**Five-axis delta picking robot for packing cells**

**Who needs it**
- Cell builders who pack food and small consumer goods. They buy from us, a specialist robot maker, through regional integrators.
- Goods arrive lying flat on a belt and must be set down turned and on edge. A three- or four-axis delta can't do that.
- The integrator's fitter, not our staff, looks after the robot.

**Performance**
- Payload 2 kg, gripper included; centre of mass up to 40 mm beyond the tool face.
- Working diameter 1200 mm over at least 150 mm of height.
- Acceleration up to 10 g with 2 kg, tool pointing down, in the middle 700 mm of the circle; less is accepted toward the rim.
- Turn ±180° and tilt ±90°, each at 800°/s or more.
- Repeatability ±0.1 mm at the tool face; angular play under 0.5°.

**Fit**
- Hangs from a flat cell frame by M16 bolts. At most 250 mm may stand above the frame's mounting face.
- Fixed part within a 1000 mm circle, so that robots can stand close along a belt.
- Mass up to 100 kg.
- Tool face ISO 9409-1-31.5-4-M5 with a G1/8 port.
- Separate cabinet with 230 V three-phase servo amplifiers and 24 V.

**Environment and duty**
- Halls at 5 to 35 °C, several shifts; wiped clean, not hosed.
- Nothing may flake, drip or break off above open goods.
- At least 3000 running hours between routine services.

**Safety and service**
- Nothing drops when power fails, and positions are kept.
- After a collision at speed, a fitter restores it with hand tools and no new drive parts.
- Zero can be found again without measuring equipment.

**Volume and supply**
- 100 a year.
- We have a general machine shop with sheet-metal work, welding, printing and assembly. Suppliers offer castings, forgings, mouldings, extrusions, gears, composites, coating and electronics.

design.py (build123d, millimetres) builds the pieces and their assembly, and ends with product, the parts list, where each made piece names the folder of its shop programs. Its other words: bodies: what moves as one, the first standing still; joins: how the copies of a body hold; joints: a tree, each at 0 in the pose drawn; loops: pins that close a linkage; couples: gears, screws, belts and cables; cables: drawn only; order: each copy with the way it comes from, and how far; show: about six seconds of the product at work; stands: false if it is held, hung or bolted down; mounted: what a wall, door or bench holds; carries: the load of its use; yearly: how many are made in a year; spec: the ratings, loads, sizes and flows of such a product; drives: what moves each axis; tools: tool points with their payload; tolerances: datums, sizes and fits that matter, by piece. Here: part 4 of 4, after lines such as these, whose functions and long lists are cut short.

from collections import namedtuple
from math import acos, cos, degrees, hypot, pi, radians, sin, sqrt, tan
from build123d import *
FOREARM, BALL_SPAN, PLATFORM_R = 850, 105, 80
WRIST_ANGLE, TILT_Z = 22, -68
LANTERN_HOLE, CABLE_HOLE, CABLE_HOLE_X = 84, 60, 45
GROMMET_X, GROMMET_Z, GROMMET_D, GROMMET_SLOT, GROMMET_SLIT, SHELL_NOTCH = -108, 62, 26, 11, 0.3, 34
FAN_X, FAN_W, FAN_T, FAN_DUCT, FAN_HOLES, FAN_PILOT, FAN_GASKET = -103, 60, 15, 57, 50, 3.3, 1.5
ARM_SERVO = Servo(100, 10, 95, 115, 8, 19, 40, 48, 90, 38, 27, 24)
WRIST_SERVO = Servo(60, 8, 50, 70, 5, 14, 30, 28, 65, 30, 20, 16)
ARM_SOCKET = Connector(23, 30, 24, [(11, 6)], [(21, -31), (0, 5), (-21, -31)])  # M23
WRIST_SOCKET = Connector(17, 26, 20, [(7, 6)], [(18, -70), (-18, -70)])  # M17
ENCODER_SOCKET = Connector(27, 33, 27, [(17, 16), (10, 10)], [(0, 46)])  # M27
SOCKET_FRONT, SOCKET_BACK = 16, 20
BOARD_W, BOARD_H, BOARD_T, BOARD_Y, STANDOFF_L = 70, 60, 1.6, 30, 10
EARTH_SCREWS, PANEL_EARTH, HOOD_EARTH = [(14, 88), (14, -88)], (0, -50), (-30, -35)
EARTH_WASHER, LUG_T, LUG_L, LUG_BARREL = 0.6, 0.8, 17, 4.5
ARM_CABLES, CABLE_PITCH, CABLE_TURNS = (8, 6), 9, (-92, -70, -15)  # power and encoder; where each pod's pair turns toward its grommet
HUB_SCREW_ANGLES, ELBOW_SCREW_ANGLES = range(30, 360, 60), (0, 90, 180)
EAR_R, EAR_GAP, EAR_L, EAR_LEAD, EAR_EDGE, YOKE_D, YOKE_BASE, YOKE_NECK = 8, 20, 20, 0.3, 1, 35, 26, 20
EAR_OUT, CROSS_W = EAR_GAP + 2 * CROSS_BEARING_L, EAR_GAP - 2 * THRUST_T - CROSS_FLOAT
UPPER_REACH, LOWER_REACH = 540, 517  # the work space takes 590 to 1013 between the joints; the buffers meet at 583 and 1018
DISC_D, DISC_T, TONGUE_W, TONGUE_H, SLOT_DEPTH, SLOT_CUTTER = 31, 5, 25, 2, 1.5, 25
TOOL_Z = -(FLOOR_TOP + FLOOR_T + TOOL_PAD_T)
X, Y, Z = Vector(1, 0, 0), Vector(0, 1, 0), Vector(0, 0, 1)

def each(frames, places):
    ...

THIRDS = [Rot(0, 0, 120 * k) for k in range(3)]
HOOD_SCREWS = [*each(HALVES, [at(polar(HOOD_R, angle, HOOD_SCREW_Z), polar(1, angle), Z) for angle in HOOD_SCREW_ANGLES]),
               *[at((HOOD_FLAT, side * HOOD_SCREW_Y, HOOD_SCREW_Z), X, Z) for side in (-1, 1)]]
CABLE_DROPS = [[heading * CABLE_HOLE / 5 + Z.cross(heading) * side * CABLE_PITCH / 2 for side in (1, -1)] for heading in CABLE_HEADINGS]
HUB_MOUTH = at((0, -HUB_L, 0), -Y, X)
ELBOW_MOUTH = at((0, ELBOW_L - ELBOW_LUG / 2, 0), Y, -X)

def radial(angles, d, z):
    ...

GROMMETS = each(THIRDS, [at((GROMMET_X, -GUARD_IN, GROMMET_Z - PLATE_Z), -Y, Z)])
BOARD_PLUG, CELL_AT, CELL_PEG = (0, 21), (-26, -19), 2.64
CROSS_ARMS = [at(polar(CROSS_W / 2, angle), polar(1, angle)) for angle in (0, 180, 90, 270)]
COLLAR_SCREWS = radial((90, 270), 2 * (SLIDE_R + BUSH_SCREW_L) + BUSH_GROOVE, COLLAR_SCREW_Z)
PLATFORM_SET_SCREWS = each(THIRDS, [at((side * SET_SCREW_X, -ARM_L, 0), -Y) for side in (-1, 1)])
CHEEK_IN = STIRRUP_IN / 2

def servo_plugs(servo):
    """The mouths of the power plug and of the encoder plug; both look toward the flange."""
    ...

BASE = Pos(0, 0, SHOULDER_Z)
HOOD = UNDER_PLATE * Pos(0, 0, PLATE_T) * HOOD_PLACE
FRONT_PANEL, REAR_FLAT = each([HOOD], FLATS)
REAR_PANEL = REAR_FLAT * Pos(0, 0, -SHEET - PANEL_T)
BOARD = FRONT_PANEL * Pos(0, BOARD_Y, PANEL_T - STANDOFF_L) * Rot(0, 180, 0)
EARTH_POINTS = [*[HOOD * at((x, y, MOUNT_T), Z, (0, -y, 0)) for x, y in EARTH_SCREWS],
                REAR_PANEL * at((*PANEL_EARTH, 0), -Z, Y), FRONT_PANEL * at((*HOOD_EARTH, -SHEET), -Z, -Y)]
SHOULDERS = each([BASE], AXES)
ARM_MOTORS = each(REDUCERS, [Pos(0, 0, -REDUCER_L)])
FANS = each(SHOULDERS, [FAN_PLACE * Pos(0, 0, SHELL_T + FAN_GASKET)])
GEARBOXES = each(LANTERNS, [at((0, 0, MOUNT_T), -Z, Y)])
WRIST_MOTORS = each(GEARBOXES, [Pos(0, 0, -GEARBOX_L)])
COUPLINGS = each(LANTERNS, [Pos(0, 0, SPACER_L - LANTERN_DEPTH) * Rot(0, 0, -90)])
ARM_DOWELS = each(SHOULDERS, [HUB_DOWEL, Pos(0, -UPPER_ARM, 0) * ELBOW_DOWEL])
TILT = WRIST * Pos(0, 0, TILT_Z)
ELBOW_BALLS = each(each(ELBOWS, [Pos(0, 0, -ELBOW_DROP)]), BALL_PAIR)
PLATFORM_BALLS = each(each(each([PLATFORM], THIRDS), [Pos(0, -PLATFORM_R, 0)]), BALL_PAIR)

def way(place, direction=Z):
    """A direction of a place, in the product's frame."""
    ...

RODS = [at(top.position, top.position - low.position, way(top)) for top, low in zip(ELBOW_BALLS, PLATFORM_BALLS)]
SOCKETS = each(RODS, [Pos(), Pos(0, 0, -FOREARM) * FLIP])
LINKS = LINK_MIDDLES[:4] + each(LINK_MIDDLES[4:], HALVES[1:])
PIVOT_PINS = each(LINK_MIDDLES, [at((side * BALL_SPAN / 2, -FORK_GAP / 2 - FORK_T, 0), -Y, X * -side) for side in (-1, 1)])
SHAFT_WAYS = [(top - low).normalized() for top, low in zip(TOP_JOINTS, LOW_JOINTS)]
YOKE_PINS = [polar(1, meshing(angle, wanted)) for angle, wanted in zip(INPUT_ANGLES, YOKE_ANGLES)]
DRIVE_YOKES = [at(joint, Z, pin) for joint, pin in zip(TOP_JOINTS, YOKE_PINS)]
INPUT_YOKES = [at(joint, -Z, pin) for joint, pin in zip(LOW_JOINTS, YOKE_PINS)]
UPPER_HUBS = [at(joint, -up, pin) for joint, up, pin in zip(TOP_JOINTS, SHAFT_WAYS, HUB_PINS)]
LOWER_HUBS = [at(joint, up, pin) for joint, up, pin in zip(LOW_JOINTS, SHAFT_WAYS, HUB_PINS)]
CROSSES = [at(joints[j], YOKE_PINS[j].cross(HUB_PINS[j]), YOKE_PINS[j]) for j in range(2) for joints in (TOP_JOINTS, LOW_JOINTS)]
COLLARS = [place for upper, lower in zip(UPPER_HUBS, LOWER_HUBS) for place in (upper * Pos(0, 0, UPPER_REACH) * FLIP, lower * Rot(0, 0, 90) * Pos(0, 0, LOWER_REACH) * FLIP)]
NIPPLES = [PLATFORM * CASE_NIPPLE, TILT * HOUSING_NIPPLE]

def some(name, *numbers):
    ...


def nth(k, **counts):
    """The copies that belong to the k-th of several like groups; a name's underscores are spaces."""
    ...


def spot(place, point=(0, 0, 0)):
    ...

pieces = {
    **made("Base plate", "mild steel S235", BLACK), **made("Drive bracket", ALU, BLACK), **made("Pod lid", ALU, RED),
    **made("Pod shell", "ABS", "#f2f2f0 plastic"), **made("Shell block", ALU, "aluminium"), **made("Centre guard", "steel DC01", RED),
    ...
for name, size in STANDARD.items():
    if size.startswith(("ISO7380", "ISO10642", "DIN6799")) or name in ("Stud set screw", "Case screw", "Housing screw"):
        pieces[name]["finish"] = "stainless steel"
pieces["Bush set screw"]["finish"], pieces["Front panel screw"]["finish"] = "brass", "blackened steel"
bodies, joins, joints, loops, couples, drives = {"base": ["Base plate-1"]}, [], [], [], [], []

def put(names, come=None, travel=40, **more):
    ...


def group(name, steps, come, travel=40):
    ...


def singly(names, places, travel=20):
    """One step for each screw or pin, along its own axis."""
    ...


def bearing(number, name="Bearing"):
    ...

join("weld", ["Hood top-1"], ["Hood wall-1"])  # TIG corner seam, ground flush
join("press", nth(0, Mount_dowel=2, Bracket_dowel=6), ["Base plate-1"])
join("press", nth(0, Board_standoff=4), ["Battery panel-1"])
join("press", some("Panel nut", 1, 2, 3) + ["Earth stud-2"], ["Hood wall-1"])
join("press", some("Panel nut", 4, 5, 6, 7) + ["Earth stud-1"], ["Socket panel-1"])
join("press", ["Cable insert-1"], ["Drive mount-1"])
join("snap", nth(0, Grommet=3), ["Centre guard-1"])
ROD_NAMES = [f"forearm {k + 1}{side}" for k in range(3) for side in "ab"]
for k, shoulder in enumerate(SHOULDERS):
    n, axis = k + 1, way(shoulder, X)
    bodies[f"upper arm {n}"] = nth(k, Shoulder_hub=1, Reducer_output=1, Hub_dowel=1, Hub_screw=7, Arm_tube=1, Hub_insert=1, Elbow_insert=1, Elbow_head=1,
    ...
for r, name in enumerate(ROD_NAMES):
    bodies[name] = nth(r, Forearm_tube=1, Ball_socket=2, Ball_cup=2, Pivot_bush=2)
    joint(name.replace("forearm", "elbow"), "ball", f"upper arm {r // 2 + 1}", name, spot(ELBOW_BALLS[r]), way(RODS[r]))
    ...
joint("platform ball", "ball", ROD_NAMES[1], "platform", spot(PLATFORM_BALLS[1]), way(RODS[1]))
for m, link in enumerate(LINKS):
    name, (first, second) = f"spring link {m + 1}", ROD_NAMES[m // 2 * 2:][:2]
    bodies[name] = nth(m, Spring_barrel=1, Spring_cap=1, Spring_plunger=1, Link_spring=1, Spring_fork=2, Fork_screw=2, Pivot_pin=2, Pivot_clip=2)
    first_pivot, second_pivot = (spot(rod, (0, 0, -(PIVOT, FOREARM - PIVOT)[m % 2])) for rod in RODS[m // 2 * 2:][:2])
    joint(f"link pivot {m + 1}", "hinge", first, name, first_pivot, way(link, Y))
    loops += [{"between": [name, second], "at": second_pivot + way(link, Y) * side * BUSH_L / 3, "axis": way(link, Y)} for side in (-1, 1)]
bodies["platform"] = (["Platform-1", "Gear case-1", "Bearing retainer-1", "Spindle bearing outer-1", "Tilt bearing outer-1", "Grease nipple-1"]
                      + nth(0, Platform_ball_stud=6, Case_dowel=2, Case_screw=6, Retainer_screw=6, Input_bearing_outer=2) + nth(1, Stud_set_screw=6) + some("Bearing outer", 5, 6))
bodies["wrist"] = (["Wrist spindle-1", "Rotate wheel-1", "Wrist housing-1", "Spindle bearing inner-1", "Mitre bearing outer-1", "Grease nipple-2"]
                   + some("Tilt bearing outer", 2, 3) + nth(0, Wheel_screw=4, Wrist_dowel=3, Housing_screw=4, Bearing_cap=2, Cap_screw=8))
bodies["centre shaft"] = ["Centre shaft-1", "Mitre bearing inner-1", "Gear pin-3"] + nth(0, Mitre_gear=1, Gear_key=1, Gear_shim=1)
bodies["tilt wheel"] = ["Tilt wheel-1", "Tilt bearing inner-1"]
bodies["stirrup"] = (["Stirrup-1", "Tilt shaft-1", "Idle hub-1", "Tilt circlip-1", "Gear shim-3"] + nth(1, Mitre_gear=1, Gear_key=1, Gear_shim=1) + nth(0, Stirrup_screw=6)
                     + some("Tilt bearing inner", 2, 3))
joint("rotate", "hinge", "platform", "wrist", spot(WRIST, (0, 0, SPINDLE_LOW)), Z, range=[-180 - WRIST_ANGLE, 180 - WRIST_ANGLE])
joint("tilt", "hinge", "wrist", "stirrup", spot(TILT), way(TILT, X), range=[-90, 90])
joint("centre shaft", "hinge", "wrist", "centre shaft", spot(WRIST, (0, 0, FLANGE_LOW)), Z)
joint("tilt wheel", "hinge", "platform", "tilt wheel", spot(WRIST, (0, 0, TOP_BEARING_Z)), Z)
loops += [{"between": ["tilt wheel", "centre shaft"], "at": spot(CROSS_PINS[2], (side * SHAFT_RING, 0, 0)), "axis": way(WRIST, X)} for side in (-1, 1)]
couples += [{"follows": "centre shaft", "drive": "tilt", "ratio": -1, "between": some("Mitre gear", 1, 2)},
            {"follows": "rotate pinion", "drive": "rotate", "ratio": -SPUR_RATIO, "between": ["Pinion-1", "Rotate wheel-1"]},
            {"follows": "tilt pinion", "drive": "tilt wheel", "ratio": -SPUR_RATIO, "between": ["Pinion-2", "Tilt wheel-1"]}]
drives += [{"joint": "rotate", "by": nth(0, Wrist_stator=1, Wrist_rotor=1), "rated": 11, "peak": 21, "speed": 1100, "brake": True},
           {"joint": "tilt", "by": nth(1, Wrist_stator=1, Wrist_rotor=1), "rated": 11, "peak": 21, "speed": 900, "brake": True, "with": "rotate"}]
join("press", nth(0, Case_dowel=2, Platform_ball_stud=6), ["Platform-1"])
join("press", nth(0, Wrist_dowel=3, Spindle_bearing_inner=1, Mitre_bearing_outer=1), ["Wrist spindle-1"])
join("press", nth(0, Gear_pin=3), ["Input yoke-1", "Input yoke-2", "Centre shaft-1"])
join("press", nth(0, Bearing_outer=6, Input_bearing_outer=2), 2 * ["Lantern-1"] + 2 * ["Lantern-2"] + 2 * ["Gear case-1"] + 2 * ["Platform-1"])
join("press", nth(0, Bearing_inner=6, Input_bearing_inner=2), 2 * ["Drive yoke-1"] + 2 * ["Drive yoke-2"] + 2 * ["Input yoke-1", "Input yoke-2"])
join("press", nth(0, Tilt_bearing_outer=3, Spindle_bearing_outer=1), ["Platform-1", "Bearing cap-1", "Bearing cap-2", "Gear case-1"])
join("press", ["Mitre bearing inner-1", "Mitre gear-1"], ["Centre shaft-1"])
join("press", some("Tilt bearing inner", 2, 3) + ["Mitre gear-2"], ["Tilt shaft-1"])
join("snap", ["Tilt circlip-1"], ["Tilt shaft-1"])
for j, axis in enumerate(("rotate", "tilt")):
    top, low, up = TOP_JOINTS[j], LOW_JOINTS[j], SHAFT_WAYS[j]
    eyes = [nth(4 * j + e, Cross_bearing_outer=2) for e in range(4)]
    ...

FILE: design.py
# Order of assembly
def yoke(name, c, arms):
    """A yoke or shaft hub, with the bearings for two arms of cross c pressed into its ears on the bench; grease keeps the washers on the inner rings' ends."""
    return [put([name]), *[put(bearing(4 * c + a + 1, "Cross bearing"), way(CROSSES[c] * CROSS_ARMS[a]), 10) for a in arms],
            *[{"put": nth(4 * c + a, Cross_washer=1), "path": [way(CROSSES[c] * CROSS_ARMS[a]) * -CROSS_W / 2, way(CROSSES[c] * CROSS_ARMS[a - 2]) * YOKE_D]} for a in arms]]


def cross_screws(c, arms):
    return [put(nth(4 * c + a, Cross_screw=1), way(CROSSES[c] * CROSS_ARMS[a]), 15) for a in arms]


drive_steps = [put(["Drive mount-1"])]
for j in range(2):
    drive_steps += group(f"wrist drive {j + 1}", [
        put(nth(j, Gearbox_housing=1, Gearbox_output=1, Gearbox_input=1)), put(nth(j, Wrist_stator=1, Wrist_rotor=1, Wrist_brake=1, Wrist_encoder=1), Z, 35),
        put(nth(j, Wrist_motor_screw=4), Z, 125), put(nth(j, Gearbox_clamp_screw=1), way(GEARBOXES[j], Y), 50)], Z)
    drive_steps += group(f"lantern {j + 1}", [  # a tube through the empty upper seat backs the lower bearing's inner ring as the yoke is pressed in
        put(nth(j, Lantern=1)), put(bearing(2 * j + 1), -Z, 10), *group(f"drive yoke {j + 1}", yoke(f"Drive yoke-{j + 1}", 2 * j, (0, 1)), -Z),
        put(bearing(2 * j + 2), Z, 75), put(nth(j, Yoke_spacer=1), Z, 70), put(nth(j, Servo_coupling=1), Z, 70)], -Z)
    drive_steps += [put(nth(j, Lantern_screw=4), -Z, 100), put(nth(j, Coupling_screw=2), way(COUPLINGS[j], Y), 30)]
order = [put(["Base plate-1"]), put(nth(0, Bracket_dowel=6), -Z, 15), put(nth(0, Mount_dowel=2), Z, 15),
         *group("wrist drives", drive_steps, Z, 125), put(nth(0, Mount_bolt=3), Z, 30),
         *[put(nth(0, **{name: 2}), Z, 30) for name in ("Earth_washer", "Earth_lug", "Earth_screw")]]
for j, up in enumerate(SHAFT_WAYS):
    collars = [[{"group": f"collar {c + 1}", "steps": [put(nth(c, Guide_collar=1)), put(nth(c, Slide_bush=2), way(COLLARS[c]), 30),
                                                      *singly(nth(c, Bush_set_screw=2), each([COLLARS[c]], COLLAR_SCREWS), 5)]},
                put([f"@collar {c + 1}"], up, travel)] for c, travel in ((2 * j, 400), (2 * j + 1, 40))]
    order += group(f"sliding shaft {j + 1}", [
        *yoke(f"Lower shaft hub-{j + 1}", 2 * j + 1, (2, 3)), put(nth(j, Lower_shaft_rod=2), up, 25), put(nth(2 * j, Shaft_buffer=2), up, LOWER_REACH), *collars[0],
        put(nth(2 * j + 1, Shaft_buffer=2), up, 25), *collars[1], put(nth(j, Upper_shaft_rod=2), up, 380),
        *group(f"upper hub {j + 1}", yoke(f"Upper shaft hub-{j + 1}", 2 * j, (2, 3)), up, 25),
        put(nth(2 * j, Cardan_cross=1), up, 25), *cross_screws(2 * j, (2, 3)), put(nth(2 * j + 1, Cardan_cross=1), -up, 25), *cross_screws(2 * j + 1, (2, 3))], -Z, 25)
    order += cross_screws(2 * j, (0, 1))
order += group("guard", [put(["Centre guard-1"]), *singly(nth(0, Grommet=3), GROMMETS, 6)], -Z, FOREARM)
order += [put(nth(0, Guard_lock_washer=6), -Z, 100), put(nth(0, Guard_screw=6), -Z, 100)]
for k, shoulder in enumerate(SHOULDERS):
    axis, out = way(shoulder, X), way(shoulder, -Y)
    order += [put(nth(k, Pod_lid=1), -Z, 30), put(nth(k, Lid_screw=3), -Z, 25)]
    order += group(f"shoulder drive {k + 1}", [
        put(nth(k, Drive_bracket=1)),
        put(nth(k, Reducer_housing=1, Reducer_output=1, Reducer_input=1), -axis), put(nth(k, Reducer_screw=8), axis, 30),
        put(nth(k, Arm_stator=1, Arm_rotor=1, Arm_brake=1, Arm_encoder=1), -axis, 45), put(nth(k, Arm_motor_screw=4), -axis, 170),
        put(nth(k, Reducer_clamp_screw=1), -Z, 70),
        put(nth(k, Stop_pin=2), axis, 25), put(nth(k, Stop_buffer=2), axis, 25)], -Z)
    order += [put(nth(k, Bracket_lock_washer=4), Z, 15), put(nth(k, Bracket_bolt=4), Z), {"group": f"upper arm {k + 1}", "steps": [
        put(nth(k, Arm_tube=1)), put(nth(k, Hub_insert=1), -out, 30), put(nth(k, Elbow_insert=1), out, 30),
        *group(f"shoulder hub {k + 1}", [put(nth(k, Shoulder_hub=1)), put(nth(k, Hub_dowel=1), -axis, 15)], -out, 30),
        put(nth(k, Elbow_head=1), out, 30), *singly(nth(k, Arm_dowel=2), ARM_DOWELS[2 * k:], 10),
        *singly(nth(k, Sleeve_screw=9), each([shoulder * HUB_MOUTH], radial(HUB_SCREW_ANGLES, 1, 0)) + each([shoulder * ELBOW_MOUTH], radial(ELBOW_SCREW_ANGLES, 1, 0))),
        *singly(nth(k, Elbow_ball_stud=2), ELBOW_BALLS[2 * k:], 30), put(nth(k, Stud_set_screw=2), out, 10)]},
        {"put": [f"@upper arm {k + 1}"], "path": [axis * 16, out * 100]}, put(nth(k, Hub_screw=7), axis, 75)]
tilt_axis = way(TILT, X)
wrist_steps = [
    put(["Wrist spindle-1"]), put(nth(0, Wrist_dowel=2), Z, 12), put(["Wrist dowel-3"], -Z, 12),
    *group("centre shaft", [put(["Centre shaft-1"]), put(bearing(1, "Mitre bearing"), -Z, 25)], -Z, 70),  # pressed into the spindle by the outer ring
    put(["Gear shim-1"], -Z, 15), {"put": ["Gear key-1"], "path": [tilt_axis * 3, Z * -15]}, put(["Mitre gear-1"], -Z, 20),
    *group("housing", [put(["Wrist housing-1"]), put(["Grease nipple-2"], way(NIPPLES[1]), 10)], -Z, 20), put(nth(0, Housing_screw=4), Z, 50),
    *group("tilt shaft", [put(["Bearing cap-1"]), put(bearing(2, "Tilt bearing"), -tilt_axis, 10), put(["Tilt shaft-1"], tilt_axis, 70),
                          put(["Gear shim-2"], -tilt_axis, 65), put(["Gear key-2"], Z, 25), put(["Mitre gear-2"], -tilt_axis, 65),
                          put(["Tilt circlip-1"], -tilt_axis, 20)], tilt_axis, 70), put(["Gear shim-3"], -tilt_axis, 20),
    *group("idle cap", [put(["Bearing cap-2"]), put(bearing(3, "Tilt bearing"), tilt_axis, 10)], -tilt_axis, 15),
    put(nth(0, Cap_screw=4), tilt_axis, 15), put(nth(1, Cap_screw=4), -tilt_axis, 15), put(["Idle hub-1"], -tilt_axis, 10),
    put(["Stirrup-1"], -Z, 45), put(nth(0, Stirrup_screw=3), tilt_axis, 12), put(nth(1, Stirrup_screw=3), -tilt_axis, 12)]
case_steps = [
    put(["Gear case-1"]), put(bearing(1, "Spindle bearing"), -Z, 15), put(["Bearing retainer-1"], -Z, 10), put(nth(0, Retainer_screw=6), -Z, 12),
    put(["Grease nipple-1"], -Z, 15), put(bearing(5), Z, 20), put(bearing(6), Z, 20), *group("wrist", wrist_steps, -Z, 55),
    put(["Rotate wheel-1"], Z, 40), put(nth(0, Wheel_screw=4), Z, 40), put(["Tilt wheel-1"], Z, 25), put(["Gear pin-3"], tilt_axis, 20)]
order += group("platform", [
    put(["Platform-1"]), *singly(nth(0, Platform_ball_stud=6), PLATFORM_BALLS, 25), *singly(nth(1, Stud_set_screw=6), PLATFORM_SET_SCREWS, 10),
    put(nth(0, Case_dowel=2), -Z, 15), put(bearing(1, "Input bearing"), -Z, 25), put(bearing(2, "Input bearing"), -Z, 25), put(bearing(1, "Tilt bearing"), -Z, 30),
    *[step for j in range(2) for step in group(f"input yoke {j + 1}", yoke(f"Input yoke-{j + 1}", 2 * j + 1, (0, 1)), Z, 45)], put(nth(0, Pinion=2), -Z, 30),
    *[put(nth(j, Gear_pin=1), pin, 20) for j, pin in enumerate(YOKE_PINS)], *group("gear case", case_steps, -Z), put(nth(0, Case_screw=6), -Z, 30)], -Z, 25)
order += cross_screws(1, (0, 1)) + cross_screws(3, (0, 1))


def forearm_steps(r):
    rod = RODS[r]
    return group(ROD_NAMES[r], [put(nth(r, Forearm_tube=1)), *singly(nth(r, Ball_socket=2), SOCKETS[2 * r:], 30),
                                put(nth(r, Ball_cup=2), way(rod, -X), 12), put(nth(r, Pivot_bush=2), way(rod, Y), 20)], way(rod, X), 20)


def link_steps(m, come):
    """The cap lies on the link's -x side."""
    along = way(LINKS[m], X)
    return group(f"spring link {m + 1}", [
        put(nth(m, Spring_cap=1)), put(nth(m, Link_spring=1), along), put(nth(m, Spring_plunger=1), along, 45), put(nth(m, Spring_barrel=1), along),
        put(nth(2 * m, Spring_fork=1), -along, 10), put(nth(2 * m, Fork_screw=1), -along, 35),
        put(nth(2 * m + 1, Spring_fork=1), along, 10), put(nth(2 * m + 1, Fork_screw=1), along, 35)], come, 15)


for k, shoulder in enumerate(SHOULDERS):
    order += forearm_steps(2 * k) + link_steps(2 * k, way(shoulder, X)) + link_steps(2 * k + 1, way(shoulder, X)) + forearm_steps(2 * k + 1)
    order += [put(nth(k, Pivot_pin=4), way(PIVOT_PINS[4 * k]), 30), *[put(nth(p, Pivot_clip=1), way(PIVOT_PINS[p], -X), 6) for p in range(4 * k, 4 * k + 4)]]
for k in range(3):
    order += group(f"shell {k + 1}", [put(nth(k, Pod_shell=1)), put(nth(k, Shell_block=2), Z, 25),
                                      put(nth(k, Fan_gasket=1), Z, 170), put(nth(k, Pod_fan=1), Z, 170), put(nth(k, Fan_screw=4), -way(FANS[k]), 15)], -Z, 170)
    order += [put(nth(k, Cover_screw=3), Z, 35), put(nth(k, Shell_sleeve=2), -Z, 10), put(nth(k, Shell_screw=2), -Z, 20)]
front = way(FRONT_PANEL)
order += [put(["Cable insert-1"], Z, 20)]
order += group("socket panel", [
    put(["Socket panel-1"]), put(some("Panel nut", 4, 5, 6, 7), front, 5), put(["Earth stud-1"], -front, 15),
    *[put([name], front, 15) for name in ("Earth washer-3", "Earth lug-3", "Earth nut-1")],
    put(nth(0, Flange_socket=3, Wrist_socket=2, Encoder_socket=1), front, 25), put(nth(0, Socket_screw=24), -front, 25)], -front)
order += [put(some(name, 9, 10), -front, 12) for name in ("Hood lock washer", "Hood screw")]
order += group("hood", [  # its earth wire is long enough to be fastened with the hood standing beside the motors
    put(["Hood wall-1"]), put(some("Panel nut", 1, 2, 3), -front, 5), put(["Earth stud-2"], front, 15), put(["Hood top-1"], Z, 10),
    *[put([name], -front, 15) for name in ("Earth washer-4", "Earth lug-4", "Earth nut-2")]], Z, 210)
for k, place in enumerate(each([HOOD], HOOD_SCREWS)):
    order += singly(nth(k, Hood_lock_washer=1, Hood_screw=1), 2 * [place], 12)
order += [put(nth(0, Rear_panel_screw=4), -front, 10)]
order += group("battery panel", [put(["Battery panel-1"]), put(nth(0, Board_standoff=4), front, 12), put(["Battery board-1"], -front, 10),
                                 put(nth(0, Board_screw=4), -front, 10)], front) + [put(nth(0, Front_panel_screw=3), front, 10)]


def cable(d, finish, *path):
    """Straight runs between the corners of the path, joined by bends of 3.1 d."""
    through = [["base", path[0], (path[1] - path[0]).normalized()]]
    for before, corner, after in zip(path, path[1:], path[2:]):
        come, go = (corner - before).normalized(), (after - corner).normalized()
        reach = 3.1 * d * tan(radians(come.get_angle(go)) / 2)
        through += [["base", corner - come * reach, come], ["base", corner + go * reach, go]]
    return {"d": d, "finish": finish, "through": through + [["base", path[-1], (path[-1] - path[-2]).normalized()]]}


def terminal(socket, x=0, y=0):
    """A place on the back of the flange socket that stands at this point of the panel."""
    return spot(REAR_PANEL * Pos(*socket), (x, y, -SOCKET_BACK))


def level(point, other):
    return Vector(point.X, point.Y, other.Z)


# Rails, from the control cabinet through six flange sockets; the three kinds differ in size, and each lead comes out whole with its socket:
#   230 V 3~, 3 x 1 kW amplifiers, 5.5 A rated and 16.5 A peak: an M23 socket (28 A) and an orange 8 mm cable (4 x 1.5 + 2 x 0.5) for each arm motor
#   230 V 3~, 2 x 400 W amplifiers, limited to 3.2 A, which is 21 N m at the tool: an M17 socket (14 A) and an orange 7 mm cable (4 x 0.75 + 2 x 0.5) each
#   24 V, 3 x 0.9 A and 2 x 0.3 A from the amplifiers' brake outputs: the pair in each motor's cable; the brakes close without current
#   24 V, 3 x 0.1 A of that for the pods' fans: a black lead from each arm motor's plug, so that a fan runs whenever its brake is off
#   5 V, 5 x 0.1 A and RS-485 from the amplifiers' encoder inputs: the M27 socket (4 pins and a screen each), green 6 mm cables (3 pairs)
#   3.6 V, 5 x 30 uA from the cell on the battery board, through its fuse: black lead, spliced behind the M27 socket to each encoder's third pair
#   Earth: green and yellow wires from the middle arm socket to its panel and to the plate, one from the plate to the hood, and a core in each motor's cable;
#   the coat is masked under each lug
#   The stop button and its safety relay are in the cabinet: they cut the amplifiers' torque and the brakes' 24 V. So does the door of the cell's fence.
#   Each amplifier has a breaker, and trips on its motor's overload or following error, as when a forearm has jumped off. No other sensors.
#   Heat: an arm drive sheds 140 W in picking and 210 W at its rating; bracket and plate take 1.4 W/K and the fan's air 2.2 W/K, a rise of 39 to 58 K.
#   A wrist drive sheds 27 W, through mount and hood and a little by the vents.
POWER, SIGNAL, EARTH = "#e87818 plastic", "#208838 plastic", "#a0c020 plastic"

ENCODERS, cables = ENCODER_SOCKET.places[0], []
for k, third in enumerate(each([BASE], THIRDS)):
    starts = terminal(ARM_SOCKET.places[k], 0, 2), terminal(ENCODERS, (1 - k) * CABLE_PITCH, 2)
    for start, d, finish, side, plug, point in zip(starts, ARM_CABLES, (POWER, SIGNAL), (1, -1), servo_plugs(ARM_SERVO), CABLE_DROPS[k]):
        x = GROMMET_X + side * CABLE_PITCH / 2
        drop, turn = spot(HOOD, point + X * CABLE_HOLE_X), spot(third, (x, CABLE_TURNS[k], GROMMET_Z))
        cables.append(cable(d, finish, start, level(drop, start), level(drop, turn), turn, spot(SHOULDERS[k], (x, *plug[:2])), spot(ARM_MOTORS[k], plug)))
    across, high, along = servo_plugs(ARM_SERVO)[0]
    beside = ARM_SERVO.frame / 2 + 5
    round_motor = [(across - ARM_SERVO.plug / 2, high), (-beside, high), (-beside, -beside + 2), (-FAN_W / 4, -beside - 3)]
    cables.append(cable(3, "black rubber", *[spot(ARM_MOTORS[k], (*point, along - ARM_SERVO.plug / 2)) for point in round_motor],
                        spot(FANS[k], (-FAN_W / 2, -FAN_W / 4, FAN_T / 2))))
for motor, socket, side in zip(WRIST_MOTORS, WRIST_SOCKET.places, (1, -1)):
    starts = terminal(socket, -2 * side), terminal(ENCODERS, side * CABLE_PITCH / 2, -6)
    for start, d, finish, plug, rise in zip(starts, (7, 6), (POWER, SIGNAL), servo_plugs(WRIST_SERVO), (40, 0)):
        end, inward = spot(motor, plug), way(HOOD, X)
        cables.append(cable(d, finish, start, start + inward * (end - start).dot(inward), level(end, start) + Z * rise, end))
lugs = [spot(place, (LUG_L, 0, EARTH_WASHER + LUG_BARREL / 2)) for place in EARTH_POINTS]
leads = [lug + way(place, X) * length for lug, place, length in zip(lugs[1:], EARTH_POINTS[1:], (25, 11, 27))]
inlets, drop = [terminal(ARM_SOCKET.places[1], x, -4.5) for x in (-4, 4)], spot(HOOD, (EARTH_SCREWS[0][0], 0, 0))
plug, behind = spot(BOARD, (*BOARD_PLUG, BOARD_T + 7)), inlets[1] + front * 14
slack = [level(spot(HOOD, (x, y, 0)), plug) for x, y in ((58, 0), (58, 50), (28, 50), (28, 0))]  # lets the battery panel come out by 75
service_loop = [spot(HOOD, point) for point in ((66, -50, 41), (66, -50, 170), (38, -62, 170), (38, -62, 45))]  # 375 of wire; the lifted hood takes 280
cables += [cable(4, "black rubber", plug, *slack, terminal(ENCODERS, 0, 9)),
           cable(3.5, EARTH, inlets[0], level(drop, inlets[0]), level(drop, lugs[0]), lugs[0]),
           cable(3.5, EARTH, inlets[1], behind, level(behind, leads[1]), leads[1], lugs[2]),
           cable(3.5, EARTH, lugs[3], leads[2], *service_loop, leads[0], lugs[1])]

# It picks a part from a belt, turns it, stands it on edge and sets it down: shoulders 1 to 3, rotate, tilt, seconds
CYCLE = [(10, 45, -5, -WRIST_ANGLE, 0, 1), (22, 55, 8, -WRIST_ANGLE, 0, 0.5), (0, 30, -12, -WRIST_ANGLE, 0, 0.5), (10, -15, 45, 158, 90, 1.4),
         (24, 0, 56, 158, 90, 0.5), (6, -16, 40, 158, 90, 0.4), (-20, 15, 30, -60, -30, 0.9), (0, 0, 0, 0, 0, 0.8)]

product = {
    "name": "Five-axis delta picking robot", "yearly": 100, "pieces": pieces, "bodies": bodies, "joins": joins, "joints": joints, "loops": loops,
    "couples": couples, "drives": drives, "cables": cables, "order": order,
    "tolerances": {  # both flanks of the slot that drives the stirrup are finished in one set-up
        "Stirrup": {"features": [{"at": (CHEEK_IN + SLOT_DEPTH / 2, side * TONGUE_W / 2, 0), "place": 0.02} for side in (-1, 1)]}},
    "tools": [{"on": "Stirrup-1", "at": spot(TILT, (0, 0, TOOL_Z)), "payload_kg": 2}],
    "stands": False, "mounted": ["Base plate-1"], "carries": [{"on": ["Stirrup-1"], "newtons": 20}],
    "show": [{"move": dict(zip((drive["joint"] for drive in drives), angles)), "seconds": seconds} for *angles, seconds in CYCLE],
    "spec": {"grams": 90000, "volts": 230, "watts": 3800, "mates": [["Stirrup-1", "PCD 31.5"], ["Stirrup-1", "G1/8"], ["Base plate-1", "M16"]],
             "loads": [{"on": "Stirrup-1", "newtons": 200, "way": way(TILT, Y), "at": spot(TILT, (0, 0, TOOL_Z))}]}}  # 2 kg at 10 g, across the tilt axis
